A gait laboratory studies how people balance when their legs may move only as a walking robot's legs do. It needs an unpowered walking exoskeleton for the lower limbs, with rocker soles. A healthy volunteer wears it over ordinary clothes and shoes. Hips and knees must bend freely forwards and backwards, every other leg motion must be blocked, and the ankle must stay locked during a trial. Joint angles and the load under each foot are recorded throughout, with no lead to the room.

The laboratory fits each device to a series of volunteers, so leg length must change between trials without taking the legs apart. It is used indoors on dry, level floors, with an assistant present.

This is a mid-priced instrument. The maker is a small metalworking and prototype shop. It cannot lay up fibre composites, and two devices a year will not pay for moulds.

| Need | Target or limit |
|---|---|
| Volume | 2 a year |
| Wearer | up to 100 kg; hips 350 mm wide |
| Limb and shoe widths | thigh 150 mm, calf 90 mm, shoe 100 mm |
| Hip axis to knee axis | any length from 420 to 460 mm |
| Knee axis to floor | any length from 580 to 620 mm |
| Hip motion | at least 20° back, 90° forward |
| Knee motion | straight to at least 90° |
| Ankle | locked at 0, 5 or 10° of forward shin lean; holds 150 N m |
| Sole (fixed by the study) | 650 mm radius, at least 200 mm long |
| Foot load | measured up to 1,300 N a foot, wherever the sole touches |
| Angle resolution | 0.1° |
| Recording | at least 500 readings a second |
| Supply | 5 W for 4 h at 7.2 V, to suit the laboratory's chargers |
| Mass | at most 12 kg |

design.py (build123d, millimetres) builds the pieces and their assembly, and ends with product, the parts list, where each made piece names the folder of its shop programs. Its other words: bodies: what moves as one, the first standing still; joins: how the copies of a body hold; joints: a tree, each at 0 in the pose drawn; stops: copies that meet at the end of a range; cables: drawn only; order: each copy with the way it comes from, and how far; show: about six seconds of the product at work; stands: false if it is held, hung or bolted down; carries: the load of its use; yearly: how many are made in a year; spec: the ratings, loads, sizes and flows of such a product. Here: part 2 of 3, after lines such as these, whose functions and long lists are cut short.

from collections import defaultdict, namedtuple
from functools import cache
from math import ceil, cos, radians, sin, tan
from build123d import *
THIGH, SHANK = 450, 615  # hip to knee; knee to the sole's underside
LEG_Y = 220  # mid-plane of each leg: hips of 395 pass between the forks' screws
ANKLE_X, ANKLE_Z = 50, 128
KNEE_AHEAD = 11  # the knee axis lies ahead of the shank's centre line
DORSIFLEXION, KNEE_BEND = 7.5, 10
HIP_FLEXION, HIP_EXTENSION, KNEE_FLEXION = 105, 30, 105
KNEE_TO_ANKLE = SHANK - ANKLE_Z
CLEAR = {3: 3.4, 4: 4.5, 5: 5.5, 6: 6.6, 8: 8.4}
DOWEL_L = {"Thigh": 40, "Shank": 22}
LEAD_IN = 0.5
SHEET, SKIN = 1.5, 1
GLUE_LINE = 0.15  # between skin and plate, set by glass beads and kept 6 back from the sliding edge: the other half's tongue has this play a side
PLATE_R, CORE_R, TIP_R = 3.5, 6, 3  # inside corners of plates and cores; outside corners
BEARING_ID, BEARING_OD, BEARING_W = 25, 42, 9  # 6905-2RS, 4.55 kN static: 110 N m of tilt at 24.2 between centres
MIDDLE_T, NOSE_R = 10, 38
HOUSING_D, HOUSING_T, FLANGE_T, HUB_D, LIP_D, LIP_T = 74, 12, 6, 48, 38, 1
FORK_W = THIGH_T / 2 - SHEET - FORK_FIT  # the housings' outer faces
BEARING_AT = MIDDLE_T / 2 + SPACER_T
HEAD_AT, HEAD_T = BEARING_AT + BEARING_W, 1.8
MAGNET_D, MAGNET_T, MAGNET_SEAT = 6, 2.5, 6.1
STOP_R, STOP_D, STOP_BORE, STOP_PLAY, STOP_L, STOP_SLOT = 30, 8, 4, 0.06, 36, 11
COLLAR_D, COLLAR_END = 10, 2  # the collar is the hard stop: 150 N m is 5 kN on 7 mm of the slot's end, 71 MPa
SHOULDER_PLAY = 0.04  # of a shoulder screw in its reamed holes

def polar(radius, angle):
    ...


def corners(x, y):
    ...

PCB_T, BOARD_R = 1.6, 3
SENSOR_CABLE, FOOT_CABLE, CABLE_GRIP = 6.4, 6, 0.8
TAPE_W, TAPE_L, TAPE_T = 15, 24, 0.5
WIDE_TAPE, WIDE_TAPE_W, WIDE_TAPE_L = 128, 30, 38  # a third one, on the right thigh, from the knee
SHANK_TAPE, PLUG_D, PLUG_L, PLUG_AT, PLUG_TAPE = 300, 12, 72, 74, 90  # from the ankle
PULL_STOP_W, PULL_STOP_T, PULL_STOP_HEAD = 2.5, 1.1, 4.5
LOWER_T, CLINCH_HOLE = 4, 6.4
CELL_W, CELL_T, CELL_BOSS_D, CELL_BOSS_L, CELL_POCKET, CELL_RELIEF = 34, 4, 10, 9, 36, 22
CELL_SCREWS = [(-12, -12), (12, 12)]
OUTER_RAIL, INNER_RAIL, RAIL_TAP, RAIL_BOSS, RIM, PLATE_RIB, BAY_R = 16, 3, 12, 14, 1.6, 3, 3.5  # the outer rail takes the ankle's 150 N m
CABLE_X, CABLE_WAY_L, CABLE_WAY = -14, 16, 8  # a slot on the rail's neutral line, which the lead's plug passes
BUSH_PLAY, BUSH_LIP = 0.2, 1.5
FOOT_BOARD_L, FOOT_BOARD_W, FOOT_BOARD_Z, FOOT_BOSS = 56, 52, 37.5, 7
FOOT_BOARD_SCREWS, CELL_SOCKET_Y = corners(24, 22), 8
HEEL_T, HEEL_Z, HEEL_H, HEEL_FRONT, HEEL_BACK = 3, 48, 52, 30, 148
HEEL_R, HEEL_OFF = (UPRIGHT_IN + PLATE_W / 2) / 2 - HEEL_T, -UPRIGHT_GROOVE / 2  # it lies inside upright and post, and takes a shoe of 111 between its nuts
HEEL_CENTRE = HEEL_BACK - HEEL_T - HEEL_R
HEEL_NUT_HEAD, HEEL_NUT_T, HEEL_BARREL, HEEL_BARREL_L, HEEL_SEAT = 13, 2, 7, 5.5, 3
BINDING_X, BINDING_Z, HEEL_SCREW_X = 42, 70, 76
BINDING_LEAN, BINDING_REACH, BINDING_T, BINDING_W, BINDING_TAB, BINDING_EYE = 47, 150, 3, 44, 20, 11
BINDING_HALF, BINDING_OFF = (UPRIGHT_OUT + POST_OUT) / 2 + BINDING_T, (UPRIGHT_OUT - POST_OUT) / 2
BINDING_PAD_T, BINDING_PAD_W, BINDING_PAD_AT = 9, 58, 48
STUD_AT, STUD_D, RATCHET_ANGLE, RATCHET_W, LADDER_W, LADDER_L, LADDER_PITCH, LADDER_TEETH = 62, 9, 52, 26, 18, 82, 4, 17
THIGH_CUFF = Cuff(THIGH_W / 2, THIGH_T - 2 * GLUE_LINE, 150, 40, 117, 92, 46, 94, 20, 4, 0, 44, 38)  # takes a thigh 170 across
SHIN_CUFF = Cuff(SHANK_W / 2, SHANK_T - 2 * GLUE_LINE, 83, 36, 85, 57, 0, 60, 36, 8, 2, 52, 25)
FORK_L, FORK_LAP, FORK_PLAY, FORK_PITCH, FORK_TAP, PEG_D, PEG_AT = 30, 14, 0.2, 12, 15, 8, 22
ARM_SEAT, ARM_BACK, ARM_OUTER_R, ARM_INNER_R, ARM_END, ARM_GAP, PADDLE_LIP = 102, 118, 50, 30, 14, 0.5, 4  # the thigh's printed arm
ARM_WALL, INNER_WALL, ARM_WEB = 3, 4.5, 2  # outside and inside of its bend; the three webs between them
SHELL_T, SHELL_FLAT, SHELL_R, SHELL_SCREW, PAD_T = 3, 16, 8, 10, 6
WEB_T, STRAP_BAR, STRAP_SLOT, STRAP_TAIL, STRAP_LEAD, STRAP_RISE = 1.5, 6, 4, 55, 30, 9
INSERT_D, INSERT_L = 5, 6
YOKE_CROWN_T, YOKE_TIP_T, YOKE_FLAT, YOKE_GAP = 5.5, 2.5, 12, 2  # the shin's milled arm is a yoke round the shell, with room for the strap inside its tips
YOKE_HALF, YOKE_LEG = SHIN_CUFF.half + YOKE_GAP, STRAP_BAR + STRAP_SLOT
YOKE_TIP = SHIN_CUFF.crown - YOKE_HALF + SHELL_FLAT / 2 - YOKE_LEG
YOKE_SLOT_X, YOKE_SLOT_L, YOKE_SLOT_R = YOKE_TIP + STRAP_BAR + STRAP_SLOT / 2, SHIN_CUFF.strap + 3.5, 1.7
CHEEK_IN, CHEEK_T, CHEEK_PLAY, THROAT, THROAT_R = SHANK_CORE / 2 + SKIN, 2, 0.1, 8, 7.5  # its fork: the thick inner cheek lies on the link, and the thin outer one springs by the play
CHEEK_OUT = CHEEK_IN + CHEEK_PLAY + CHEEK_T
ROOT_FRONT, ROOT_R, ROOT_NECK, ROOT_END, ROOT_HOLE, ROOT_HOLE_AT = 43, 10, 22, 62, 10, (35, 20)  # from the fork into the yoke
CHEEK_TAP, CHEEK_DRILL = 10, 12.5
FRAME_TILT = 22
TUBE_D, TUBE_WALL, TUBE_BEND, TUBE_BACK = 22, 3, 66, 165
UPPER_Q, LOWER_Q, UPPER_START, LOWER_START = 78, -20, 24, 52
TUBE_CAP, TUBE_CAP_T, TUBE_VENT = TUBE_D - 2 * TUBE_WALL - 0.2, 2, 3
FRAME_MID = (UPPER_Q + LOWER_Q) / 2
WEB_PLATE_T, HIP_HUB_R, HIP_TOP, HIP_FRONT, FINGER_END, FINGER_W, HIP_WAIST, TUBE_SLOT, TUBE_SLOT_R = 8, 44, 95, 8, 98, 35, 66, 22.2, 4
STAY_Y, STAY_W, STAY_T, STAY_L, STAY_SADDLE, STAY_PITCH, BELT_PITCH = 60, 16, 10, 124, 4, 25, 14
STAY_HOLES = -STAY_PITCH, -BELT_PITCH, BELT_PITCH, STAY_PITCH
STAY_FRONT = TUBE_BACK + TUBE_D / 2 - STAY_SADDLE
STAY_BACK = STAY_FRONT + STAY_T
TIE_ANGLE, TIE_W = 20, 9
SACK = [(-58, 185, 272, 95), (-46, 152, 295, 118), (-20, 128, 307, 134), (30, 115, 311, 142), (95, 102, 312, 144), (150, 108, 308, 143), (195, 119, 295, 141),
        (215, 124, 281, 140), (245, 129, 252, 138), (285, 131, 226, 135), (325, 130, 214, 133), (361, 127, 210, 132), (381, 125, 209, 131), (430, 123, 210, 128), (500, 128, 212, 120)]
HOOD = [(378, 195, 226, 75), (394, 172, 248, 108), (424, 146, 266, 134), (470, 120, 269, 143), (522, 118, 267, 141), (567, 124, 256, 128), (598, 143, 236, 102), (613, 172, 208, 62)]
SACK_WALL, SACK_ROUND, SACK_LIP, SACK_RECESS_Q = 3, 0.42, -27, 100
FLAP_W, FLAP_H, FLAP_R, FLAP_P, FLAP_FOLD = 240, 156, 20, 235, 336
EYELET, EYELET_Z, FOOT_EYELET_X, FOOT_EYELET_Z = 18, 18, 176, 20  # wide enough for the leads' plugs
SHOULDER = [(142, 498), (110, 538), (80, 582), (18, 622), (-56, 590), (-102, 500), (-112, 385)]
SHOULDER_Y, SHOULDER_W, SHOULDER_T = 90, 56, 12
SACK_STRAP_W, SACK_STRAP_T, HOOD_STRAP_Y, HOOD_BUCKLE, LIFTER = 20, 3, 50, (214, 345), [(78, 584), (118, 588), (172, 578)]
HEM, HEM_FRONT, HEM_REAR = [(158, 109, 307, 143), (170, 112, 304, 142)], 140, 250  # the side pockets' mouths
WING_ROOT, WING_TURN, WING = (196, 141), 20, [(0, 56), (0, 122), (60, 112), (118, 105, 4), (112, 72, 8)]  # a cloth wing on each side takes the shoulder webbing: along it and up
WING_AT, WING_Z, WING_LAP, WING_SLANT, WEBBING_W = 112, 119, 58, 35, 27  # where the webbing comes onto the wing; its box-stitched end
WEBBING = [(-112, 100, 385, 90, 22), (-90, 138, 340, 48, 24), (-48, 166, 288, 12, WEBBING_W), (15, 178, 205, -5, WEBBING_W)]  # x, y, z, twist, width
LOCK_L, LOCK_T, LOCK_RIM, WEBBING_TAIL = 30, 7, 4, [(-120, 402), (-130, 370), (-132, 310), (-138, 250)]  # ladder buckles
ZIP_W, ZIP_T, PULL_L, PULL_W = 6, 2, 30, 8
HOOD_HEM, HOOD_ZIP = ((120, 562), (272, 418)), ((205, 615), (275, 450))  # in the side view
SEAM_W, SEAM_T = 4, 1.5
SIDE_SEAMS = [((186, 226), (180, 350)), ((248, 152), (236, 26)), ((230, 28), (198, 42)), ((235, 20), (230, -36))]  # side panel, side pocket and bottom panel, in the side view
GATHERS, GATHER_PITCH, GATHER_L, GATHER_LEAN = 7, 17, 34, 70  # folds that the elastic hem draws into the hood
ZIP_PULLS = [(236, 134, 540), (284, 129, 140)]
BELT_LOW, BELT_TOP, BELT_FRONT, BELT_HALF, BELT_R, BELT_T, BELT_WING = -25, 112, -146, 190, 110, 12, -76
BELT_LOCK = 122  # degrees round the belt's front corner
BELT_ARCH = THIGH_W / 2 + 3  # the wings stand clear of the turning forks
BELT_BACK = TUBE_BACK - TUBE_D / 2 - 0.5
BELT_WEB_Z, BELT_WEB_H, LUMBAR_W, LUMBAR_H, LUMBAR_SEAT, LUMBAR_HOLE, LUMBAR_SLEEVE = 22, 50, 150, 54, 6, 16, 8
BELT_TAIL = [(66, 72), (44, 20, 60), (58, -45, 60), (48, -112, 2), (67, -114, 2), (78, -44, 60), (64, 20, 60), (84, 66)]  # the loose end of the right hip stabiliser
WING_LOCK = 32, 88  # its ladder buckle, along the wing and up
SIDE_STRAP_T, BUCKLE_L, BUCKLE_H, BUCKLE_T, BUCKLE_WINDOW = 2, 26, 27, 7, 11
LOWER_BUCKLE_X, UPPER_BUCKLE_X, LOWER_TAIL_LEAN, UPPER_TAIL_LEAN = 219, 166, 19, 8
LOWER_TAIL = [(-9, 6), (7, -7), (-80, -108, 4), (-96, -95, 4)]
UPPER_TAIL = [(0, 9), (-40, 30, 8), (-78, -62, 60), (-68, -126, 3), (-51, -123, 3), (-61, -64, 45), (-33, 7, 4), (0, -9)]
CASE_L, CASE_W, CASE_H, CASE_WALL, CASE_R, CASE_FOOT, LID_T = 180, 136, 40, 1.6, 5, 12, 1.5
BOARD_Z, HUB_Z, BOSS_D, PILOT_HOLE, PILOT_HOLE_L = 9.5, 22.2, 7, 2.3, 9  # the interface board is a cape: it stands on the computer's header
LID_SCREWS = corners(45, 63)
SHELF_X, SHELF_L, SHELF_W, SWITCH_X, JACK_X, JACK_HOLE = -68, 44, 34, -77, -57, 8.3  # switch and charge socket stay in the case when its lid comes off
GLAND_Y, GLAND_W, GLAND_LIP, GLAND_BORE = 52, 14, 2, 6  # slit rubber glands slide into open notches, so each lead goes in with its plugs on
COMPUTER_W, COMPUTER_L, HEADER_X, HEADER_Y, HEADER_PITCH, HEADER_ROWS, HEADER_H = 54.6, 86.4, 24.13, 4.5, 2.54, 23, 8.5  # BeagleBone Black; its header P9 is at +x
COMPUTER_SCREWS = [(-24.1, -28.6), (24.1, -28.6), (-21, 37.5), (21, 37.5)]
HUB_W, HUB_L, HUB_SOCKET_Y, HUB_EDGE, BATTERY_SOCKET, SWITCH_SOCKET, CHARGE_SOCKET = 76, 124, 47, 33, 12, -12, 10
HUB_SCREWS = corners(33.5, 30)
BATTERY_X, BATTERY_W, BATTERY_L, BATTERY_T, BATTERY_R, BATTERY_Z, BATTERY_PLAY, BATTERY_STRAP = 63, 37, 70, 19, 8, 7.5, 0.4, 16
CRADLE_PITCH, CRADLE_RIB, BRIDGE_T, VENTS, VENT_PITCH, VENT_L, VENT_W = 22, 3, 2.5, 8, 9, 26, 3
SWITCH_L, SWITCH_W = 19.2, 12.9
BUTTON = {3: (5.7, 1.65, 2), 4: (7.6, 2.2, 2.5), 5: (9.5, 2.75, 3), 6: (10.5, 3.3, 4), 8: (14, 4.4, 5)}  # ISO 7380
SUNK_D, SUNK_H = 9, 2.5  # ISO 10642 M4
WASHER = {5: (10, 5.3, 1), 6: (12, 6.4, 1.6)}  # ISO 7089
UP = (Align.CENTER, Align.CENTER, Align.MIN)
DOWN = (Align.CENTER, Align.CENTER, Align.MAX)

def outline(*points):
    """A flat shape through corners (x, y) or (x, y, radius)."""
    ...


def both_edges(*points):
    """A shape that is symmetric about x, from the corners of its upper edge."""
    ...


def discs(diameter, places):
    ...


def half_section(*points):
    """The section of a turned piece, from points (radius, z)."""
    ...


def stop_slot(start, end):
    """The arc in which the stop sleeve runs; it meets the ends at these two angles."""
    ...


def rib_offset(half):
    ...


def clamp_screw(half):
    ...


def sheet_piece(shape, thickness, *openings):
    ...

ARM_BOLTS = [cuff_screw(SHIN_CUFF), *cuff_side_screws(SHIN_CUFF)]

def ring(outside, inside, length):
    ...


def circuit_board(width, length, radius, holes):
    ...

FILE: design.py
def make_cable_bush():
    """One of two halves that close round the foot's lead once its plug has passed the slot; z = 0 is under the flange."""
    with BuildPart() as bush:
        for grow, length in ((-BUSH_PLAY, -OUTER_RAIL), (2 * BUSH_LIP, BUSH_LIP)):
            with BuildSketch():
                SlotOverall(CABLE_WAY_L + grow, CABLE_WAY + grow)
            extrude(amount=length)
        Hole(FOOT_CABLE / 2)
        split(bisect_by=Plane.YZ)
    return bush.part


def make_load_cell():
    """The frame is screwed to the upper plate, the boss on the gauged tongue to the lower one."""
    with BuildPart() as cell:
        with BuildSketch():
            RectangleRounded(CELL_W, CELL_W, BAY_R)
            Circle(CELL_RELIEF / 2 - 1, mode=Mode.SUBTRACT)
            Circle(CELL_RELIEF / 2 - 3)
            Rectangle(8, CELL_RELIEF)
        extrude(amount=CELL_T)
        Cylinder(CELL_BOSS_D / 2, CELL_BOSS_L, align=DOWN)
        with Locations((0, 0), *CELL_SCREWS):
            Hole(4 / 2)
    return cell.part


def make_foot_board():
    return circuit_board(FOOT_BOARD_L, FOOT_BOARD_W, BOARD_R, FOOT_BOARD_SCREWS)


def u_band(half, thickness, leg, flat=0):
    """A band bent to a U: its crown's outside is at x = 0, its legs point to -x."""
    radius = half - flat / 2
    with BuildSketch() as band:
        for inset, mode in ((0, Mode.ADD), (thickness, Mode.SUBTRACT)):
            with Locations(*corners(0, flat / 2)[:2 if flat else 1]), Locations((-radius, 0)):
                Circle(radius - inset, mode=mode)
            with Locations((-radius, 0)):
                Rectangle(2 * radius + leg, 2 * (half - inset), align=(Align.MAX, Align.CENTER), mode=mode)
                if flat:
                    Rectangle(radius - inset, flat, align=(Align.MIN, Align.CENTER), mode=mode)
        with Locations((-radius - leg, 0)):
            Rectangle(3 * radius, 3 * half, align=(Align.MAX, Align.CENTER), mode=Mode.SUBTRACT)
    return band.sketch


def make_heel_loop():
    """Its origin is the middle of its crown's lower outer edge."""
    with BuildPart() as loop:
        extrude(u_band(HEEL_R + HEEL_T, HEEL_T, HEEL_CENTRE - HEEL_FRONT), HEEL_H)
        fillet(loop.edges().filter_by(Axis.Y).group_by(Axis.X)[0], SHELL_R)
        with Locations(*[Location((x - HEEL_BACK, 0, BINDING_Z - HEEL_Z), (90, 0, 0)) for x in (BINDING_X, HEEL_SCREW_X)]):
            Hole(HEEL_BARREL / 2)
    return loop.part


def make_binding_strap():
    """A snowboard strap with ratchet and ladder; x leads from its screws to the instep."""
    arch, tab, edge = BINDING_REACH - BINDING_HALF, BINDING_TAB / 2, BINDING_W / 2
    with BuildPart() as strap:
        extrude(Pos(BINDING_REACH, 0) * u_band(BINDING_HALF, BINDING_T, arch + BINDING_EYE), BINDING_W, both=True)
        side = both_edges((-BINDING_EYE, tab, 9), (25, tab, 30), (70, edge, 60), (BINDING_REACH + 1, edge - 3))
        extrude(Plane.XZ * side, BINDING_HALF + 1, both=True, mode=Mode.INTERSECT)
        with Locations(Rot(90, 0, 0)):
            Hole(CLEAR[5] / 2)
        with Locations(Location((STUD_AT, BINDING_HALF, 0), (-90, 0, 0))):
            Cylinder(STUD_D / 2, 2, align=UP)
        with Locations(Pos(arch, 0) * Rot(0, 0, RATCHET_ANGLE) * Pos(BINDING_HALF - 1, 0)):
            ratchet = outline((0, -16), (0, 16), (9, 22, 2), (17, 24, 1.5), (13, -4, 8), (11, -20, 3))
            with BuildSketch(mode=Mode.PRIVATE) as ladder:
                with Locations((5, -20)):
                    Rectangle(BINDING_T, LADDER_L, align=(Align.CENTER, Align.MAX))
                    with Locations(*[(BINDING_T / 2, -LADDER_PITCH * (k + 2)) for k in range(LADDER_TEETH)]):
                        RegularPolygon(1.4, 3)
            with BuildPart(mode=Mode.PRIVATE) as buckle:
                extrude(ratchet, RATCHET_W / 2, both=True)
                extrude(Pos(0, 4) * ladder.sketch, LADDER_W / 2, both=True)
            add(buckle.part)
    return strap.part


def make_binding_pad():
    half, edge = BINDING_HALF - BINDING_T, BINDING_PAD_W / 2
    with BuildPart() as pad:
        extrude(Pos(BINDING_REACH - BINDING_T, 0) * u_band(half, BINDING_PAD_T, BINDING_REACH - BINDING_HALF - BINDING_PAD_AT), BINDING_PAD_W, both=True)
        side = both_edges((BINDING_PAD_AT, BINDING_W / 2, 12), (85, edge, 60), (BINDING_REACH, edge - 2))
        extrude(Plane.XZ * side, BINDING_HALF, both=True, mode=Mode.INTERSECT)
    return pad.part


# ======== Cuffs
def make_cuff_fork():
    """Two of these straddle a thigh in the notches of its outer plates; the origin is the middle screw."""
    near, far, y = -FORK_LAP / 2, FORK_L - FORK_LAP / 2, THIGH_CUFF.high / 2
    return sheet_piece(outline((near, -y, PLATE_R), (far, -y), (far, y), (near, y, PLATE_R)), SHEET, discs(CLEAR[5], [(0, 0)]),
                       discs(CLEAR[4], [(0, -FORK_PITCH), (0, FORK_PITCH)]), discs(PEG_D + 0.2, [(near + PEG_AT, k * SHELL_SCREW) for k in (-1, 1)]))


def thigh_beam():
    """A curved box beam with a web in its middle, open at its root, from the forks to the shell. Hip and knee swing freely, so it only guides the link."""
    cuff = THIGH_CUFF
    root, side, end, lap = cuff.edge + ARM_GAP, cuff.link / 2, cuff.centre + ARM_END, cuff.edge - FORK_LAP + FORK_L
    with BuildPart() as arm:
        plan = outline((root, -side), (ARM_BACK, -side, ARM_OUTER_R), (ARM_BACK, end, 8), (ARM_SEAT, end, 2), (ARM_SEAT, side, ARM_INNER_R), (root, side))
        extrude(plan, cuff.high / 2, both=True)
        wall, room, stop = ARM_WALL, side - SHEET - ARM_WALL, cuff.centre - ARM_END
        hollow = outline((root, -room), (ARM_BACK - wall, -room, ARM_OUTER_R - wall), (ARM_BACK - wall, stop), (ARM_SEAT + INNER_WALL, stop),
                         (ARM_SEAT + INNER_WALL, side - INNER_WALL, ARM_INNER_R + INNER_WALL), (root, side - INNER_WALL))
        extrude(hollow, cuff.high / 2 - ARM_WEB, both=True, mode=Mode.SUBTRACT)
        extrude(hollow, ARM_WEB / 2, both=True)
        with Locations((0, side), (0, -side)):
            Box(2 * (lap + FORK_PLAY), 2 * SHEET, cuff.high, mode=Mode.SUBTRACT)
        with Locations(*[Location((lap - FORK_L + PEG_AT, j * (side - SHEET), k * SHELL_SCREW), (-90 * j, 0, 0)) for j, k in corners(1, 1)]):
            Cylinder(PEG_D / 2, SHEET, align=UP)
    return arm.part


def shell_seats(cuff):
    """Where a shell's two screws enter its arm."""
    return [Location((cuff.crown, cuff.centre, k * SHELL_SCREW - cuff.drop), (0, -90, 0)) for k in (-1, 1)]


def make_thigh_arm():
    """The left one. A paddle reaches down behind the shell, and the strap runs in a groove across its back."""
    cuff, reach = THIGH_CUFF, THIGH_CUFF.strap / 2 + 0.5
    top, low, foot = reach - cuff.drop, -reach - cuff.drop, -reach - PADDLE_LIP - cuff.drop
    side = outline((ARM_SEAT, cuff.high / 4), (cuff.crown, -cuff.high / 4, 8), (cuff.crown, foot), (ARM_SEAT + WEB_T, foot, 3), (ARM_SEAT + WEB_T, low), (ARM_SEAT, low), (ARM_SEAT, top),
                   (ARM_SEAT + WEB_T, top), (ARM_BACK - 8, -cuff.high / 2), (ARM_BACK - 8, cuff.high / 4))
    with BuildPart() as arm:
        add(thigh_beam())
        extrude(Plane.XZ.offset(-cuff.centre) * side, ARM_END - 2, both=True)
        with Locations(*shell_seats(cuff)):
            Hole(INSERT_D / 2, INSERT_L + 1.5)
    return arm.part


def make_right_thigh_arm():
    with BuildPart() as arm:
        add(mirror(make_thigh_arm(), Plane.XY, mode=Mode.PRIVATE))
    return arm.part


def shin_arm_plan():
    """The yoke, thickest at its crown, and the root that leads from it to the fork."""
    cuff, near, front = SHIN_CUFF, SHIN_CUFF.edge - FORK_LAP, SHIN_CUFF.crown + YOKE_CROWN_T
    half, throat = YOKE_HALF + YOKE_TIP_T, cuff.edge + THROAT
    lug, far = cuff.centre - half, cuff.centre + half
    with BuildSketch() as plan:
        add(outline((near, -CHEEK_OUT), (ROOT_FRONT, -CHEEK_OUT, ROOT_R), (ROOT_FRONT, ROOT_NECK, half), (front, ROOT_END, half), (front, far, half - YOKE_FLAT / 2), (YOKE_TIP, far), (YOKE_TIP, lug),
                    (near, lug, THROAT_R), (near, CHEEK_IN), (throat, CHEEK_IN, THROAT_R), (throat, CHEEK_T - CHEEK_OUT, THROAT_R), (near, CHEEK_T - CHEEK_OUT)))
        add(Pos(0, cuff.centre) * both_edges((YOKE_TIP, YOKE_HALF), (cuff.crown, YOKE_HALF, YOKE_HALF - SHELL_FLAT / 2)), mode=Mode.SUBTRACT)
        fillet(plan.vertices().group_by(Axis.X)[0], 1)
    return plan.sketch


def make_shin_arm():
    """Fork and yoke in one piece. Three bolts pass through the outer cheek and the knee tang into the inner cheek; the strap ends in the yoke's two slots."""
    cuff = SHIN_CUFF
    with BuildPart() as arm:
        extrude(shin_arm_plan(), cuff.high / 2, both=True)
        with BuildSketch(Plane.XZ.offset(CHEEK_OUT)):  # the cheeks' corners follow the notches of the plates
            with Locations((cuff.edge - FORK_LAP, 0)):
                Rectangle(2 * PLATE_R, cuff.high)
                RectangleRounded(FORK_LAP, cuff.high, PLATE_R, align=(Align.MIN, Align.CENTER), mode=Mode.SUBTRACT)
        extrude(amount=-CHEEK_OUT - CHEEK_IN - CHEEK_T, mode=Mode.SUBTRACT)
        with Locations(ROOT_HOLE_AT):
            Hole(ROOT_HOLE / 2)
        with Locations(*[Location((x, CHEEK_IN, y + cuff.at), (90, 0, 0)) for x, y in ARM_BOLTS]):
            CounterBoreHole(4.2 / 2, 5 / 2, CHEEK_TAP, CHEEK_DRILL)
            Cylinder(CLEAR[5] / 2, CHEEK_IN + CHEEK_OUT, align=UP, mode=Mode.SUBTRACT)
        with Locations(*shell_seats(cuff)):
            Hole(4 / 2, 2 * YOKE_CROWN_T)
        with BuildSketch(Plane.XZ):
            with Locations((YOKE_SLOT_X, 0)):
                RectangleRounded(STRAP_SLOT, YOKE_SLOT_L, YOKE_SLOT_R)
        extrude(amount=-2 * cuff.centre, mode=Mode.SUBTRACT)
    return arm.part


def shell_reach(cuff):
    """From a shell's crown to the tips of its legs."""
    return cuff.half - SHELL_FLAT / 2 + cuff.leg


def cuff_shell(cuff):
    """Wraps over half of the limb; the origin is on its crown, between the two screws, whose heads are sunk flush."""
    with BuildPart() as shell:
        extrude(Pos(0, 0, cuff.band_at) * u_band(cuff.half, SHELL_T, cuff.leg, SHELL_FLAT), cuff.band / 2, both=True)
        fillet(shell.edges().filter_by(Axis.Y).group_by(Axis.X)[0], SHELL_R)
        with Locations(*[Location((-SHELL_T, 0, k * SHELL_SCREW), (0, -90, 0)) for k in (-1, 1)]):
            CounterSinkHole(CLEAR[4] / 2, SUNK_D / 2, 2 * SHELL_T, 90)
    return shell.part


def make_thigh_shell():
    return cuff_shell(THIGH_CUFF)


def make_shin_shell():
    return cuff_shell(SHIN_CUFF)


def cuff_pad(cuff):
    """One unbroken strip of firm self-adhesive foam, which covers the screws; it is peeled off and renewed to reach them."""
    with BuildPart() as pad:
        extrude(Pos(-SHELL_T, 0, cuff.band_at) * u_band(cuff.half - SHELL_T, PAD_T, cuff.leg - cuff.bare, SHELL_FLAT), cuff.band / 2, both=True)
    return pad.part


def make_thigh_pad():
    return cuff_pad(THIGH_CUFF)


def make_shin_pad():
    return cuff_pad(SHIN_CUFF)


def make_thigh_strap():
    """Runs right round, over shell and paddle, so that the thigh's pull goes to the arm and not through the shell; the origin is between the shell's tips."""
    cuff, lead = THIGH_CUFF, radians(STRAP_LEAD)
    radius, back = cuff.half - SHELL_FLAT / 2, shell_reach(cuff) + ARM_SEAT - cuff.crown
    with BuildPart() as strap:
        with BuildSketch():
            for grow, mode in ((WEB_T, Mode.ADD), (0, Mode.SUBTRACT)):
                r, half = radius + grow, cuff.half + grow
                corner = cuff.leg + r * tan((radians(90) - lead) / 2)
                add(both_edges((-r, half, r), (corner, half, r), (back + grow, half - (back + grow - corner) / tan(lead), 2 + grow)), mode=mode)
        extrude(amount=cuff.strap / 2, both=True)
    return strap.part


def make_shin_strap():
    """An eye round the bar at each tip of the yoke, so that the calf's pull goes straight to the arm; it rises over the calf. The origin is between the shell's tips."""
    cuff, edge = SHIN_CUFF, SHIN_CUFF.strap / 2
    tip = shell_reach(cuff) - cuff.crown + YOKE_TIP
    run = [(-2 * YOKE_HALF - STRAP_TAIL, STRAP_RISE), (-YOKE_HALF - WEB_T, STRAP_RISE), (tip - 2 * WEB_T, 0), (tip + YOKE_LEG, 0)]
    with BuildPart() as strap:
        with BuildSketch():
            add(Pos(-YOKE_HALF, 0) * Rot(0, 0, 180) * u_band(YOKE_HALF, WEB_T, tip))
            with Locations(*[(tip + STRAP_BAR / 2, k * (YOKE_HALF + YOKE_TIP_T / 2)) for k in (-1, 1)]):
                RectangleRounded(STRAP_BAR + 2 * WEB_T, YOKE_TIP_T + 2 * WEB_T, 1)
                Rectangle(STRAP_BAR, YOKE_TIP_T, mode=Mode.SUBTRACT)
            with Locations(Pos(polar(YOKE_HALF - WEB_T / 2, 205)) * Rot(0, 0, 172)):
                Rectangle(STRAP_TAIL + 5, WEB_T, align=(Align.MIN, Align.CENTER))
        extrude(amount=cuff.strap, both=True)
        side = outline(*[(x, z - edge) for x, z in run], *[(x, z + edge) for x, z in run[::-1]])
        extrude(Plane.XZ * side, 2 * YOKE_HALF, both=True, mode=Mode.INTERSECT)
    return strap.part


# ======== Back frame
def frame_tube(start):
    with BuildPart() as tube:
        with BuildLine():
            FilletPolyline((start, -LEG_Y), (TUBE_BACK, -LEG_Y), (TUBE_BACK, LEG_Y), (start, LEG_Y), radius=TUBE_BEND)
        with BuildSketch(Plane((start, -LEG_Y), z_dir=(1, 0, 0))):
            Circle(TUBE_D / 2)
            Circle(TUBE_D / 2 - TUBE_WALL, mode=Mode.SUBTRACT)
        sweep()
    return tube.part


def make_upper_tube():
    return frame_tube(UPPER_START)


def make_lower_tube():
    return frame_tube(LOWER_START)


def make_tube_cap():
    return ring(TUBE_CAP, TUBE_VENT, TUBE_CAP_T)


def make_hip_plate():
    """Two fingers take the tubes in slots; the hub turns between the hip's housings."""
    with BuildPart() as plate:
        with BuildSketch() as web:
            add(outline((0, -NOSE_R), (FINGER_END, -NOSE_R, 2), (FINGER_END, FINGER_W - NOSE_R, 2), (HIP_WAIST, FINGER_W - NOSE_R + 8, 10), (HIP_WAIST, HIP_TOP - FINGER_W - 6, 10),
                        (FINGER_END, HIP_TOP - FINGER_W, 2), (FINGER_END, HIP_TOP, 2), (HIP_FRONT, HIP_TOP, 10), polar(NOSE_R, 152)))
            Circle(NOSE_R)
            for start, q in ((UPPER_START, UPPER_Q), (LOWER_START, LOWER_Q)):
                with Locations((start - TUBE_SLOT_R, q)):
                    RectangleRounded(FINGER_END, TUBE_SLOT, TUBE_SLOT_R, align=(Align.MIN, Align.CENTER), mode=Mode.SUBTRACT)
            add(stop_slot(270 - FRAME_TILT - HIP_FLEXION, 270 - FRAME_TILT + HIP_EXTENSION), mode=Mode.SUBTRACT)
        extrude(amount=WEB_PLATE_T / 2, both=True)
        with BuildSketch():
            add(web.sketch)
            Circle(HIP_HUB_R, mode=Mode.INTERSECT)
        extrude(amount=MIDDLE_T / 2, both=True)
        with Locations((0, 0, MIDDLE_T / 2), Location((0, 0, -MIDDLE_T / 2), (180, 0, 0))):
            CounterSinkHole(BEARING_ID / 2, BEARING_ID / 2 + LEAD_IN, counter_sink_angle=90)
    return plate.part


def make_stay():
    """Lies across the backs of both tubes; y = 0 is its front face."""
    with BuildPart() as stay:
        with BuildSketch():
            Rectangle(STAY_L, STAY_T, align=(Align.CENTER, Align.MIN))
            with Locations(*[(q - FRAME_MID, STAY_SADDLE - TUBE_D / 2) for q in (UPPER_Q, LOWER_Q)]):
                Circle(TUBE_D / 2, mode=Mode.SUBTRACT)
        extrude(amount=STAY_W / 2, both=True)
        with Locations(*[Location((x, 0, 0), (90, 0, 0)) for x in STAY_HOLES]):
            Hole(5 / 2)
    return stay.part


# ======== Rucksack, about the middle of the hip axis
TILTED = Rot(0, -FRAME_TILT, 0)
BACK = Plane(TILTED * Pos(0, 0, FRAME_MID) * Plane.YZ.location)  # x across the back, y along the stays, z along the tubes


def on_frame(p, q):
    """x and z of a point of the tilted frame."""
    return tuple(Vector(p, q).rotate(Axis.Z, FRAME_TILT))[:2]


def frame_x(p, z):
    return (p - z * sin(radians(FRAME_TILT))) / cos(radians(FRAME_TILT))


def sack_section(row, inset=0):
    z, front, rear, half = row
    with BuildSketch(Plane.XY.offset(z)) as shape:
        with Locations(((front + rear) / 2, 0)):
            RectangleRounded(rear - front - 2 * inset, 2 * (half - inset), SACK_ROUND * (rear - front) - inset)
    return shape.sketch


def cushion(rows, wall=0):
    rows = [(rows[0][0] + 2 * wall, *rows[0][1:]), *rows[1:-1], (rows[-1][0] - 2 * wall, *rows[-1][1:])]
    with BuildPart() as body:
        loft([sack_section(row, wall) for row in rows])
    return body.part


def frame_recess(grow):
    """The room that tubes, stays and belt take from the sack's back panel."""
    belt, stays, low, high, z = BELT_BACK + 1 + grow, STAY_BACK + grow, FRAME_MID - STAY_L / 2 - 2 - grow, SACK_RECESS_Q + grow, SACK_LIP - grow
    return Plane.XZ * outline((0, z), (frame_x(belt, z), z), on_frame(belt, low), on_frame(stays, low), on_frame(stays, high), on_frame(0, high))


@cache
def sack_skin():
    with BuildPart() as room:
        add(cushion(SACK, SACK_WALL))
        extrude(frame_recess(SACK_WALL), LEG_Y, both=True, mode=Mode.SUBTRACT)
    with BuildPart() as sack:
        add(cushion(SACK))
        extrude(frame_recess(0), LEG_Y, both=True, mode=Mode.SUBTRACT)
        add(room.part, mode=Mode.SUBTRACT)
    return sack.part


def flap_outline():
    with BuildSketch(BACK.offset(FLAP_P)) as shape:
        RectangleRounded(FLAP_W, FLAP_H, FLAP_R)
    return shape.sketch


def strip(points, thickness, **ends):
    """The side view of a strap or pad along a smooth line."""
    with BuildSketch(Plane.XZ) as shape:
        with BuildLine():
            middle = Spline(*points, **ends, mode=Mode.PRIVATE)
            a, b = [Spline(*[middle @ (k / 16) + (middle % (k / 16)).rotate(Axis.Z, turn) * thickness / 2 for k in range(17)]) for turn in (90, -90)]
            Line(a @ 0, b @ 0)
            Line(a @ 1, b @ 1)
        make_face()
    return shape.sketch


def ladder_lock(web):
    """A buckle with two slots for webbing that runs along its y."""
    with BuildPart() as lock:
        with BuildSketch():
            RectangleRounded(web + 2 * LOCK_RIM, LOCK_L, LOCK_RIM)
        extrude(amount=LOCK_T)
        with Locations((0, 0, LOCK_T)), GridLocations(1, LOCK_L / 2.5, 1, 2):
            Box(web, 2 * LOCK_RIM, LOCK_T / 2, align=DOWN, mode=Mode.SUBTRACT)
    return lock.part


def zip_pull():
    """A slider at the origin, and its tab hanging down."""
    with BuildPart() as pull:
        Box(PULL_W + 2, 2 * PULL_W, PULL_W + 4)
        with BuildSketch(Plane.XZ.offset(PULL_W - ZIP_T)):
            with Locations((0, -PULL_L / 2)):
                SlotOverall(PULL_L, PULL_W, rotation=90)
        extrude(amount=ZIP_T)
    return pull.part


def piping(rows, lines, width, height):
    """Beads on both sides of a cushion, along lines of the side view."""
    with BuildPart() as beads:
        with BuildSketch(Plane.XZ):
            for start, end in lines:
                SlotCenterPoint((Vector(start) + Vector(end)) / 2, end, width)
        extrude(amount=LEG_Y, both=True)
        add(cushion(rows, -height), mode=Mode.INTERSECT)
    return beads.part


def hood_seams():
    """The hood's elastic hem with its gathers, and the zip of its pocket."""
    start, end = map(Vector, HOOD_HEM)
    along = (end - start).normalized()
    fold = along.rotate(Axis.Z, GATHER_LEAN)
    roots = [start + along * GATHER_PITCH * (k + 2) + fold * (ZIP_W + 1) for k in range(GATHERS)]
    return [piping(HOOD, (HOOD_HEM, HOOD_ZIP), ZIP_W, ZIP_T), piping(HOOD, [(root, root + fold * GATHER_L) for root in roots], SEAM_W, SEAM_T)]


def side_seams():
    with BuildPart() as seams:
        add(piping(SACK, SIDE_SEAMS, SEAM_W, SEAM_T))
        add(cushion(SACK, SACK_WALL / 2), mode=Mode.SUBTRACT)
    return seams.part

def flap_zip():
    """Round three sides of the flap."""
    with BuildPart() as zipper:
        with BuildSketch(BACK.offset(FLAP_P)):
            RectangleRounded(FLAP_W + 2 * ZIP_W + 2, FLAP_H + 2 * ZIP_W + 2, FLAP_R + ZIP_W + 1)
            RectangleRounded(FLAP_W + 2, FLAP_H + 2, FLAP_R + 1, mode=Mode.SUBTRACT)
            with Locations((0, FLAP_H / 2)):
                Rectangle(2 * FLAP_W, 2 * FLAP_R, mode=Mode.SUBTRACT)
        extrude(amount=LEG_Y)
        add(cushion(SACK, -ZIP_T), mode=Mode.INTERSECT)
        add(cushion(SACK, SACK_WALL / 2), mode=Mode.SUBTRACT)
    return zipper.part


def wing_plane():
    """The left wing's middle plane: x leads to the rear and y up."""
    (x, y), along = WING_ROOT, Vector(polar(1, WING_TURN))
    return Plane((x, -y), x_dir=along, z_dir=along.cross(Vector(0, 0, 1)))


def harness():
    """The left side's shoulder pad with its lifter, ladder buckle and loose end, the hood's strap and buckle, and the wing with its buckle."""
    (_, y, _, _, width), (x, z) = WEBBING[0], SHOULDER[-1]
    with BuildPart() as side:
        extrude(Pos(0, -SHOULDER_Y) * strip(SHOULDER, SHOULDER_T, tangents=((-1, 0.6), (0, -1))), SHOULDER_W / 2, both=True)
        extrude(Pos(0, -SHOULDER_Y) * strip(LIFTER, SACK_STRAP_T), SACK_STRAP_W / 2, both=True)
        with Locations(Plane((x - SHOULDER_T / 4, -y, z + LOCK_L / 2 + 2), x_dir=(0, 1, 0), z_dir=(-1, 0, 0))):
            add(ladder_lock(width))
        extrude(Pos(0, -y) * strip(WEBBING_TAIL, SIDE_STRAP_T), width / 2 - 1, both=True)
        extrude(Pos(0, -HOOD_STRAP_Y) * strip([(rear + 1, z) for z, _, rear, _ in SACK[8:13]], SACK_STRAP_T + 2), SACK_STRAP_W / 2, both=True)
        with BuildSketch(Plane.YZ.offset(HOOD_BUCKLE[0] - 1)):
            with Locations((-HOOD_STRAP_Y, HOOD_BUCKLE[1])):
                RectangleRounded(BUCKLE_H, BUCKLE_L, 4)
        extrude(amount=BUCKLE_T + 2)
        extrude(wing_plane() * outline(*[(-x, z, *radius) for x, z, *radius in WING]), SACK_WALL / 2, both=True)
        with Locations(wing_plane().location * Pos(-WING_LOCK[0], WING_LOCK[1]) * Rot(0, 0, 90)):
            add(ladder_lock(SACK_STRAP_W))
    return side.part


def pocket_hems():
    with BuildPart() as hems:
        loft([sack_section(row, -SACK_STRAP_T) for row in HEM])
        loft([sack_section(row, SACK_WALL / 2) for row in HEM], mode=Mode.SUBTRACT)
        split(bisect_by=Plane.YZ.offset(HEM_FRONT), keep=Keep.TOP)
        split(bisect_by=Plane.YZ.offset(HEM_REAR), keep=Keep.BOTTOM)
    return hems.part


def sack_openings():
    """The flap's opening, holes for the case's feet, and eyelets for the four leads."""
    with BuildPart() as openings:
        extrude(flap_outline(), LEG_Y)
        with Locations(BACK.offset(STAY_BACK)), Locations(*corners(STAY_Y, STAY_PITCH)):
            Cylinder(CASE_FOOT / 2 + 0.2, 4 * SACK_WALL)
        with Locations(BACK.offset(STAY_BACK + SACK_WALL + EYELET_Z)), Locations((0, GLAND_Y)):
            Cylinder(EYELET / 2, 2 * LEG_Y, rotation=(0, 90, 0))
        with Locations((FOOT_EYELET_X, 0, FOOT_EYELET_Z)):
            Cylinder(EYELET / 2, 2 * LEG_Y, rotation=(90, 0, 0))
    return openings.part


def make_rucksack():
    """Sack and hood, both of padded cloth, with harness, zips, seams and the hems of the side pockets."""
    left = harness()
    with BuildPart() as sack:
        add([sack_skin(), cushion(HOOD), left, mirror(left, Plane.XZ, mode=Mode.PRIVATE)])
        add([*hood_seams(), side_seams(), flap_zip(), pocket_hems(), *[Pos(x, -y, z) * zip_pull() for x, y, z in ZIP_PULLS]])
        add([cushion(HOOD, SACK_WALL), sack_openings()], mode=Mode.SUBTRACT)
    return sack.part


def make_rucksack_flap():
    """The zipped panel over the computer."""
    with BuildPart() as flap:
        add(sack_skin())
        extrude(flap_outline(), LEG_Y, mode=Mode.INTERSECT)
    return flap.part


def side_strap(low, high, buckle, tail, lean):
    """A compression strap between two rows of the sack, with a buckle and a hanging tail on each side."""
    z, half = (low[0] + high[0]) / 2, low[3]
    with BuildPart() as strap:
        loft([sack_section(row, -SIDE_STRAP_T) for row in (low, high)])
        loft([sack_section(row) for row in (low, high)], mode=Mode.SUBTRACT)
        split(bisect_by=Plane.YZ.offset(buckle), keep=Keep.BOTTOM)
        with BuildPart(mode=Mode.PRIVATE) as end:
            with BuildSketch(Plane.XZ.offset(half + 0.2)):
                with Locations((buckle - 4, z)):
                    RectangleRounded(BUCKLE_L, BUCKLE_H, 4)
                    with Locations((0, -BUCKLE_H / 2 - 1), (0, BUCKLE_H / 2 + 1)):  # where the fingers release it
                        Circle(5, mode=Mode.SUBTRACT)
            extrude(amount=BUCKLE_T)
            with BuildSketch(Plane.XZ.offset(half + 0.2 + BUCKLE_T)):  # its window, and the joint between its two parts
                with Locations((buckle - 4, z)):
                    RectangleRounded(BUCKLE_WINDOW, BUCKLE_WINDOW, 2)
                    with Locations((BUCKLE_L / 3, 0)):
                        Rectangle(1, BUCKLE_H)
            extrude(amount=-SEAM_T, mode=Mode.SUBTRACT)
            extrude(Pos(buckle - 4, -half - 4, z) * Rot(-lean, 0, 0) * (Plane.XZ * outline(*tail)), WEB_T)
        add(end.part)
        add(mirror(end.part, Plane.XZ, mode=Mode.PRIVATE))
    return strap.part


def make_lower_side_strap():
    return side_strap(SACK[6], SACK[7], LOWER_BUCKLE_X, LOWER_TAIL, LOWER_TAIL_LEAN)


def make_upper_side_strap():
    return side_strap(SACK[11], SACK[12], UPPER_BUCKLE_X, UPPER_TAIL, UPPER_TAIL_LEAN)


def make_left_webbing():
    """From the ladder buckle on the shoulder pad round the ribs, and between the tubes to the sack's wing, to which it is sewn."""
    face = wing_plane().offset(SACK_WALL / 2 + SIDE_STRAP_T / 2)
    with BuildPart() as webbing:
        x, y, z = face.from_local_coords((-WING_AT, WING_Z))
        for x, y, z, twist, width in [*WEBBING, (x, -y, z, -WING_TURN, WEBBING_W)]:
            with BuildSketch(Plane.XY.offset(z)):
                with Locations((x, -y)):
                    Rectangle(width, SIDE_STRAP_T, rotation=-twist)
        loft()
        extrude(webbing.faces().sort_by(Axis.Z)[0], WING_LAP, dir=face.x_dir * tan(radians(WING_SLANT)) - face.y_dir)
    return webbing.part


def make_right_webbing():
    with BuildPart() as webbing:
        add(mirror(make_left_webbing(), Plane.XZ, mode=Mode.PRIVATE))
    return webbing.part


def waist(inset):
    """Sections of the belt's outside, or of what lies inset from it."""
    return [Pos(0, 0, z) * outline(*[(x, y * (BELT_HALF - inset), BELT_R - inset) for x, y in ((front, -1), (rear, -1), (rear, 1), (front, 1))])
            for z in (BELT_LOW, BELT_TOP) for front, rear in [(BELT_FRONT + inset, frame_x(BELT_BACK - inset, z))]]


def make_belt():
    """Padded wings and lumbar block, webbing and buckle."""
    with BuildPart() as belt:
        loft(waist(0))
        loft(waist(BELT_T), mode=Mode.SUBTRACT)
        side = outline((BELT_WING, 18, 15), (-50, -2, 40), (50, BELT_LOW, 60), (200, BELT_LOW), (200, BELT_TOP), (BELT_WING, BELT_TOP, 20))
        extrude(Plane.XZ * side, LEG_Y, both=True, mode=Mode.INTERSECT)
        Cylinder(BELT_ARCH, 2 * LEG_Y, rotation=(90, 0, 0), mode=Mode.SUBTRACT)
        with BuildPart(mode=Mode.PRIVATE) as webbing:
            loft(waist(2))
            loft(waist(4), mode=Mode.SUBTRACT)
            with Locations((BELT_WING + 10, 0, BELT_WEB_Z)):
                Box(LEG_Y, 2 * LEG_Y, BELT_WEB_H, align=(Align.MAX, Align.CENTER, Align.MIN), mode=Mode.INTERSECT)
        add(webbing.part)
        with BuildSketch(Plane.YZ.offset(BELT_FRONT + 6)):
            with Locations((0, BELT_WEB_Z + BELT_WEB_H / 2)):
                RectangleRounded(84, BELT_WEB_H + 8, 10)
                with Locations((0, -BELT_WEB_H / 2 - 8), (0, BELT_WEB_H / 2 + 8)):
                    Ellipse(16, 10, mode=Mode.SUBTRACT)
        extrude(amount=-12)
        for k in (-1, 1):
            with Locations(Pos(BELT_FRONT + BELT_R, k * (BELT_HALF - BELT_R), BELT_WEB_Z + BELT_WEB_H / 2) * Rot(0, 0, k * BELT_LOCK) * Pos(BELT_R - 3, 0) * Rot(0, 90, 0)):
                add(ladder_lock(BELT_WEB_H))
        extrude(Plane.XZ.offset(-BELT_HALF) * outline(*BELT_TAIL), WEB_T, both=True)
        with BuildSketch(BACK.offset(BELT_BACK - 1)):
            RectangleRounded(LUMBAR_W, LUMBAR_H, 10)
        extrude(amount=STAY_FRONT - BELT_BACK + 1)
        with Locations(BACK.offset(STAY_FRONT - LUMBAR_SEAT)), Locations(*corners(STAY_Y, BELT_PITCH)):
            Cylinder(LUMBAR_HOLE / 2, 40, align=DOWN, mode=Mode.SUBTRACT)
            Cylinder(LUMBAR_SLEEVE / 2 + 0.2, LUMBAR_SEAT, align=UP, mode=Mode.SUBTRACT)
    return belt.part


# ======== Computer case
CASE_BOSSES = (BOARD_Z, COMPUTER_SCREWS), (HUB_Z, HUB_SCREWS), (CASE_H, LID_SCREWS)


def make_case():
    with BuildPart() as case:
        with BuildSketch():
            RectangleRounded(CASE_L, CASE_W, CASE_R)
        extrude(amount=CASE_H)
        offset(amount=-CASE_WALL, openings=case.faces().sort_by(Axis.Z)[-1])
        for height, spots in CASE_BOSSES:
            extrude(discs(BOSS_D, spots), height)
            with Locations(*[(x, y, height) for x, y in spots]):
                Hole(PILOT_HOLE / 2, min(PILOT_HOLE_L, height - 1))
        extrude(discs(CASE_FOOT, corners(STAY_Y, STAY_PITCH)), -SACK_WALL)  # feet that reach through the sack's cloth to the stays
        with BuildSketch():  # the battery's cradle
            with Locations((BATTERY_X, 0)):
                RectangleRounded(BATTERY_W + 2 * BATTERY_PLAY + 4, BATTERY_L + 2 * BATTERY_PLAY + 4, 3)
        extrude(amount=BATTERY_Z + 8)
        with Locations((BATTERY_X, 0, CASE_WALL)):
            with Locations((0, 0, BATTERY_Z - CASE_WALL)):
                Box(BATTERY_W + 2 * BATTERY_PLAY, BATTERY_L + 2 * BATTERY_PLAY, CASE_H, align=UP, mode=Mode.SUBTRACT)
            with GridLocations(1, 2 * CRADLE_PITCH, 1, 2):
                Box(BATTERY_W, CRADLE_PITCH - CRADLE_RIB, CASE_H, align=UP, mode=Mode.SUBTRACT)
            Box(BATTERY_W + 6, BATTERY_STRAP + 1, CASE_H, align=UP, mode=Mode.SUBTRACT)
        with Locations((BATTERY_X, 0, BATTERY_Z)):  # the bridge under which its strap passes
            Box(BATTERY_W, BATTERY_STRAP + 1, BRIDGE_T, align=DOWN)
        wall, tip = SHELF_X - SHELF_L / 2, SHELF_X + SHELF_L / 2  # the shelf, on two gussets
        extrude(Plane.XZ * outline((wall, CASE_H), (wall, CASE_H / 2), (tip, CASE_H - 2 * CASE_WALL), (tip, CASE_H)), SHELF_W / 2, both=True)
        with Locations((wall + CASE_WALL, 0, CASE_WALL)):
            Box(SHELF_L, SHELF_W - 2 * CASE_WALL, CASE_H - 2 * CASE_WALL, align=(Align.MIN, Align.CENTER, Align.MIN), mode=Mode.SUBTRACT)
        with Locations((SWITCH_X, 0, CASE_H)):
            Box(SWITCH_W, SWITCH_L, CASE_WALL, align=DOWN, mode=Mode.SUBTRACT)
        with Locations((JACK_X, 0, CASE_H)):
            Hole(JACK_HOLE / 2, CASE_WALL)
        with Locations(*corners(STAY_Y, STAY_PITCH)):
            Hole(CLEAR[5] / 2)
        with Locations(*[(x, y, CASE_H) for x, y in corners(CASE_L / 2, GLAND_Y)]):
            Box(2 * CASE_WALL, GLAND_W, GLAND_W, align=DOWN, mode=Mode.SUBTRACT)
        with BuildSketch(*[Plane.XZ.offset(k * CASE_W / 2) for k in (-1, 1)]):  # vents in both long walls, beside the computer
            with Locations((0, HUB_Z - VENT_PITCH)), GridLocations(VENT_PITCH, 1, VENTS, 1):
                SlotOverall(HUB_Z - VENT_PITCH, VENT_W, rotation=90)
        extrude(amount=CASE_WALL, both=True, mode=Mode.SUBTRACT)
    return case.part


def make_case_lid():
    """It holds the glands down; a window leaves switch and charge socket free."""
    with BuildPart() as lid:
        with BuildSketch():
            RectangleRounded(CASE_L, CASE_W, CASE_R)
            with Locations((SHELF_X, 0)):
                RectangleRounded(SHELF_L - 4 * CASE_WALL, SHELF_W - 2 * CASE_WALL, CASE_R, mode=Mode.SUBTRACT)
            with GridLocations(1, VENT_PITCH, 1, VENTS):
                SlotOverall(VENT_L, VENT_W, mode=Mode.SUBTRACT)
        extrude(amount=LID_T)
        with Locations(*LID_SCREWS):
            Hole(CLEAR[3] / 2)
    return lid.part


def make_interface_board():
    return circuit_board(HUB_W, HUB_L, BOARD_R, HUB_SCREWS)


def make_computer():
    with BuildPart() as computer:
        add(circuit_board(COMPUTER_W, COMPUTER_L, 6, COMPUTER_SCREWS))
        for x, y, size in ((-4, -34, (13, 13, 2)), (16, -36, (9, 14, 11)), (9, 36, (14, 14, 7)), (0, 0, (15, 15, 1.4)), (0, 18, (13, 9, 1))):
            with Locations((x, y, PCB_T)):  # radio, supply socket, USB, processor, memory
                Box(*size, align=UP)
        with Locations((-HEADER_X, HEADER_Y, PCB_T), (HEADER_X, HEADER_Y, PCB_T)):
            Box(2 * HEADER_PITCH, HEADER_ROWS * HEADER_PITCH, HEADER_H, align=UP)
            with Locations((0, 0, HEADER_H)), GridLocations(HEADER_PITCH, 1, 2, 1):  # each row of contacts as one slit
                Box(1, (HEADER_ROWS - 0.5) * HEADER_PITCH, HEADER_H - 1, align=DOWN, mode=Mode.SUBTRACT)
    return computer.part


def make_battery():
    with BuildPart() as battery:
        with BuildSketch(Plane.XZ):
            with Locations((0, BATTERY_T / 2)):
                RectangleRounded(BATTERY_W, BATTERY_T, BATTERY_R)
        extrude(amount=BATTERY_L / 2, both=True)
    return battery.part


def make_battery_strap():
    """Round the pack and the bridge under it."""
    with BuildPart() as strap:
        for grow, mode in ((WEB_T, Mode.ADD), (0, Mode.SUBTRACT)):
            x, low, top = BATTERY_W / 2 + grow, -BRIDGE_T - grow, BATTERY_T + grow
            extrude(Plane.XZ * outline((-x, low), (x, low), (x, top, BATTERY_R + grow), (-x, top, BATTERY_R + grow)), BATTERY_STRAP / 2, both=True, mode=mode)
    return strap.part


def make_charge_socket():
    with BuildPart() as socket:
        revolve(half_section((0, -13), (3.25, -13), (3.25, -8), (4, -8), (4, 0), (5, 0), (5, 2), (2.8, 2), (2.8, -9), (1, -9), (1, 1), (0, 1)), Axis.Z)
    return socket.part


def make_switch():
    with BuildPart() as switch:
        Box(19, 12.7, 11, align=DOWN)
        Box(21, 15, 2, align=UP)
        extrude(Plane.XZ * outline((-8.3, 2), (8.3, 2), (8.3, 5), (-8.3, 3)), 5, both=True)
        with Locations((-3.5, 0), (3.5, 0)):
            Box(0.8, 4.8, 17, align=DOWN)
    return switch.part


def make_gland():
    """Its two lips straddle the case's wall; z = 0 is the wall's outer face, and the slit that opens it is drawn shut."""
    with BuildPart() as gland:
        with Locations((0, 0, GLAND_LIP)):
            Box(GLAND_W, GLAND_W, CASE_WALL + 2 * GLAND_LIP, align=DOWN)
        with Locations((0, -GLAND_LIP / 2, GLAND_LIP), (0, -GLAND_LIP / 2, -CASE_WALL)):
            Box(GLAND_W + 2 * GLAND_LIP, GLAND_W + GLAND_LIP, GLAND_LIP, align=DOWN)
        Hole(GLAND_BORE / 2)
    return gland.part


# ======== Cable fittings
def tape_over(diameter, length, width=TAPE_W):
    """Cloth tape stuck to a face over something round that runs along y."""
    with BuildPart() as tape:
        with BuildSketch(Plane.XZ):
            Rectangle(length, TAPE_T, align=(Align.CENTER, Align.MIN))
            SlotCenterToCenter(diameter, diameter + 2 * TAPE_T, rotation=90)
            SlotCenterToCenter(diameter, diameter, rotation=90, mode=Mode.SUBTRACT)
            Rectangle(length, 2 * diameter, align=(Align.CENTER, Align.MAX), mode=Mode.SUBTRACT)
        extrude(amount=width / 2, both=True)
    return tape.part


def make_cable_tape():
    return tape_over(SENSOR_CABLE + 0.4, TAPE_L)


def make_wide_tape():
    return tape_over(SENSOR_CABLE + 0.4, WIDE_TAPE_L, WIDE_TAPE_W)


def make_plug_tape():
    return tape_over(PLUG_D, TAPE_L)


def make_foot_plug():
    """A mated pair of push-pull connectors, size 1B: the foot comes off here."""
    r, z = PLUG_D / 2, PLUG_L / 2
    with BuildPart() as plug:
        revolve(half_section((0, -z), (r - 2, -z), (r, 10 - z), (r, z - 10), (r - 2, z), (0, z)), Axis.Z)
    return plug.part


def make_pull_stop():
    """A cable tie drawn tight on the foot's cable behind its bush."""
    with BuildPart() as tie:
        Cylinder(FOOT_CABLE / 2 + PULL_STOP_T, PULL_STOP_W, align=UP)
        with Locations((FOOT_CABLE / 2, 0)):
            Box(PULL_STOP_HEAD, PULL_STOP_HEAD, PULL_STOP_W, align=(Align.MIN, Align.CENTER, Align.MIN))
        Hole(FOOT_CABLE / 2)
    return tie.part


def make_tube_tie():
    """Round the upper tube and the cable on it."""
    with BuildPart() as tie:
        with BuildSketch():
            for grow, mode in ((1, Mode.ADD), (0, Mode.SUBTRACT)):
                Circle(TUBE_D / 2 + 0.1 + grow, mode=mode)
                with Locations((0, TUBE_D / 4 + SENSOR_CABLE / 4)):
                    SlotCenterToCenter((TUBE_D + SENSOR_CABLE) / 2 + 0.4, SENSOR_CABLE + 0.6 + 2 * grow, rotation=90, mode=mode)
        extrude(amount=TIE_W / 2, both=True)
    return tie.part


# ======== Standard parts
def screw(d, length, head, key, top):
    """head: points (radius, z) from the shank outward and up to the top."""
    with BuildPart() as piece:
        revolve(half_section((0, -length), (0.4 * d, -length), (d / 2, 0.1 * d - length), *head, (0, top)), Axis.Z)
        with BuildSketch(Plane.XY.offset(top)):
            RegularPolygon(key / 2, 6, major_radius=False)
        extrude(amount=-0.4 * d, mode=Mode.SUBTRACT)
    return piece.part


def button_screw(d, length):
    across, high, key = BUTTON[d]
    return screw(d, length, [(d / 2, 0), (across / 2, 0), (across / 2, 0.35 * high), (0.4 * across, 0.75 * high, high), (0.62 * key, high)], key, high)


def sunk_screw(length):
    return screw(4, length, [(2, -SUNK_H), (SUNK_D / 2, 0)], 2.5, 0)


def tapping_screw(length):
    return screw(2.9, length, [(1.45, 0), (2.75, 0), (2.75, 1.4), (1.8, 2.4)], 2, 2.4)


def shoulder_screw(size):
    thread, shoulder, head = size.thread / 2, (size.d - SHOULDER_PLAY) / 2, size.head / 2
    steps = [(thread, -size.length), (shoulder - 0.2, -size.length), (shoulder, 0.2 - size.length), (shoulder, 0), (head, 0), (head, size.head_h - 0.5), (head - 0.5, size.head_h)]
    return screw(size.thread, size.length + size.thread_l, steps, size.key, size.head_h)


def hex_nut(d, flats, height):
    with BuildPart() as nut:
        with BuildSketch():
            RegularPolygon(flats / 2, 6, major_radius=False)
        extrude(amount=height)
        Hole(d / 2)
    return nut.part


def sleeve_nut(d, head, head_t, barrel, length):
    """A flat, round-edged flange over a knurled barrel; z = 0 is under the flange."""
    with BuildPart() as nut:
        revolve(half_section((d / 2, head_t), (head / 2, head_t, 0.8 * head_t), (head / 2, 0), (barrel / 2, 0), (barrel / 2, LEAD_IN - length), (barrel / 2 - LEAD_IN, -length), (d / 2, -length)), Axis.Z)
    return nut.part


def make_magnet():
    with BuildPart() as magnet:
        Cylinder(MAGNET_D / 2, MAGNET_T, align=UP)
    return magnet.part


def make_insert():
    with BuildPart() as insert:
        Cylinder(INSERT_D / 2, INSERT_L, align=DOWN)
        Hole(4 / 2)
    return insert.part


def make_clinch_nut():
    with BuildPart() as nut:
        Cylinder(8.7 / 2, 2, align=UP)
        Cylinder(CLINCH_HOLE / 2, 0.9, align=DOWN)
        Hole(5 / 2)
    return nut.part


# ======== Where each copy sits, what it is joined to, and the order of assembly
places, bodies, joins, joints, stops, cables = defaultdict(list), defaultdict(list), [], [], [], []
FLAT = Rot(90, 0, 0)  # stands a flat piece up: its x to the rear, y up, z to the left
ANKLE = Pos(ANKLE_X, 0, ANKLE_Z) * FLAT
SHIN = ANKLE * Rot(0, 0, DORSIFLEXION)
KNEE = SHIN * Pos(-KNEE_AHEAD, KNEE_TO_ANKLE)
HIP = KNEE * Rot(0, 0, -KNEE_BEND) * Pos(0, THIGH)
PELVIS = Pos(HIP.position)
FRAME = PELVIS * TILTED
CASE = PELVIS * BACK.offset(STAY_BACK + SACK_WALL).location
WHITE_SHEATH, GREY_SHEATH, RED_SHEATH, BLACK_SHEATH = "#e4e5e8 rubber", "#a9abb2 rubber", "#b3261e rubber", "black rubber"
X, Y, Z = Vector(1, 0, 0), Vector(0, 1, 0), Vector(0, 0, 1)


def put(piece, body, *spots):
    """Places copies of a piece on a body, and gives their names."""
    names = [f"{piece}-{len(places[piece]) + k + 1}" for k in range(len(spots))]
    places[piece] += spots
    bodies[body] += names
    return names


def join(how, these, those):
    joins.extend([a, b, how] for a in these for b in those)


def point(frame, *xyz):
    return [round(v, 3) for v in (frame * Pos(*xyz)).position]


def heading(frame, direction):
    return [round(v, 5) for v in ((frame * Pos(direction)).position - frame.position).normalized()]


def step(names, frame, direction, travel):
    return {"put": names, "from": heading(frame, direction), "travel": travel}


def aside(name, steps, frame, direction, travel):
    """Builds a group on the bench, then brings it in."""
    return [{"group": name, "steps": steps}, step(["@" + name], frame, direction, travel)]


def facing(frame, side, height, spots=((0, 0),)):
    """Places whose z points to that side of a frame, at that height from its mid-plane."""
    return [frame * Pos(x, y, side * height) * Rot(0, 0 if side > 0 else 180, 0) for x, y in spots]


def layer(frame, side, height, thickness, spot=(0, 0)):
    """The place of a sheet whose inner face is at that height on that side."""
    return frame * Pos(*spot, side * (height + thickness / 2) - thickness / 2)


def via(body, frame, xyz, direction):
    return [body, point(frame, *xyz), heading(frame, Vector(direction))]


def wire(d, finish, *through):
    cables.append({"d": d, "finish": finish, "through": list(through)})


def back_frame():
    plates = put("Hip plate", "pelvis", *[FRAME * FLAT * Pos(0, 0, side * LEG_Y) for side in (1, -1)])
    tubes = put("Upper tube", "pelvis", FRAME * Pos(0, 0, UPPER_Q)) + put("Lower tube", "pelvis", FRAME * Pos(0, 0, LOWER_Q))
    stays = put("Stay", "pelvis", *[FRAME * FLAT * Pos(STAY_FRONT, FRAME_MID, side * STAY_Y) * Rot(0, 0, -90) for side in (1, -1)])
    join("weld", tubes, plates + stays)  # TIG fillets, in a jig with a bar through both hip bores
    bench = [{"put": tubes}]
    for tube, start, q in zip(tubes, (UPPER_START, LOWER_START), (UPPER_Q, LOWER_Q)):
        caps = put("Tube cap", "pelvis", *[FRAME * Pos(start, side * LEG_Y, q) * Rot(0, 90, 0) for side in (1, -1)])
        join("weld", [tube], caps)
        bench.append(step(caps, FRAME, -X, 5))
    return [*bench, step(plates, FRAME, -X, 90), step(stays, FRAME, X, 20)], plates


def pivot(name, frame, out, inner, outer):
    """Builds a pivot unit round its middle plate; out is the side away from the wearer."""
    units = {}
    for side in (out, -out):
        housing = put("Bearing housing", outer, *facing(frame, side, FORK_W - HOUSING_T))
        rings = put("Bearing outer ring", outer, *facing(frame, side, BEARING_AT)) + put("Bearing inner ring", inner, *facing(frame, side, BEARING_AT))
        join("press", housing, rings[:1])
        units[side] = housing, rings, put("Spacer", inner, *facing(frame, side, MIDDLE_T / 2)), [{"put": housing}, step(rings, frame, side * Z, 15)]
    axle, cap = put("Axle", inner, *facing(frame, out, HEAD_AT)), put("Axle cap", inner, *facing(frame, -out, HEAD_AT))
    magnet = put("Magnet", inner, *facing(frame, out, HEAD_AT + HEAD_T - MAGNET_T))
    pin = put("Stop pin", outer, *facing(frame, out, 0, [(0, -STOP_R)]))
    sleeve = put("Stop sleeve", outer, *facing(frame, -out, COLLAR_END, [(0, -STOP_R)]))
    join("glue", magnet, axle)
    join("press", pin, units[out][0] + sleeve)
    first = units[out][3] + [step(axle, frame, out * Z, 35), step(magnet, frame, out * Z, 5), step(units[out][2], frame, -out * Z, 25), step(pin, frame, -out * Z, 10), step(sleeve, frame, -out * Z, 30)]
    steps = aside(f"{name} outer housing", first, frame, out * Z, 30) + [step(units[-out][2], frame, -out * Z, 15)]
    return steps + aside(f"{name} inner housing", units[-out][3], frame, -out * Z, 20) + [step(cap, frame, -out * Z, 20)], sleeve


def link_half(name, half, frame, body, inlay=()):
    """Five layers, stacked and bonded on their dowels; an inlay takes the core's place at one spot."""
    link, core = name.split()[0], half.core / 2
    plates = put(f"{name} plate", body, *[layer(frame, side, core + SKIN + GLUE_LINE, SHEET) for side in (-1, 1)])
    skins = put(f"{name} skin", body, *[layer(frame, side, core, SKIN) for side in (-1, 1)])
    filling = put(f"{name} core", body, frame * Pos(0, 0, -core)) + list(inlay)
    ribs = put(f"{link} rib", body, *[frame * Plane((half.width / 8 + k * rib_offset(half) - half.rib / 2, -half.slot), x_dir=Y, z_dir=X).location for k in (-1, 1)])
    dowels = put(f"{link} dowel", body, *[frame * Pos(x, y, -DOWEL_L[link] / 2) for x, y in half.dowels])
    shims = put("Clamp shim", body, *[layer(frame, side, core + SKIN, GLUE_LINE, clamp_screw(half)) for side in (-1, 1)])
    for plate, skin, shim in zip(plates, skins, shims):
        join("glue", [skin], [plate] + filling + ribs)
        join("glue", [shim], [plate])
    join("glue", dowels, skins)
    stack = [dowels, skins[:1], *[[piece] for piece in filling], ribs, skins[1:], plates[1:]]
    return [{"put": plates[:1]}] + [step(names, frame, Z, 45) for names in stack] + [step(shims, frame, -X, 20)], plates, skins, shims


def length_clamp(screw_name, frame, out, height, spot, body, plates):
    """The sleeve nut's knurl holds it in the inner plate, so one key sets the length from outside."""
    nut = put("Sleeve nut", body, *facing(frame, -out, height, [spot]))
    disc = put("Washer M6", body, *facing(frame, out, height, [spot]))
    bolt = put(screw_name, body, *facing(frame, out, height + WASHER[6][2], [spot]))
    join("press", nut, [plates[(1 - out) // 2]])
    return [step(nut, frame, -out * Z, 15), step(disc, frame, out * Z, 10), step(bolt, frame, out * Z, 45)], nut
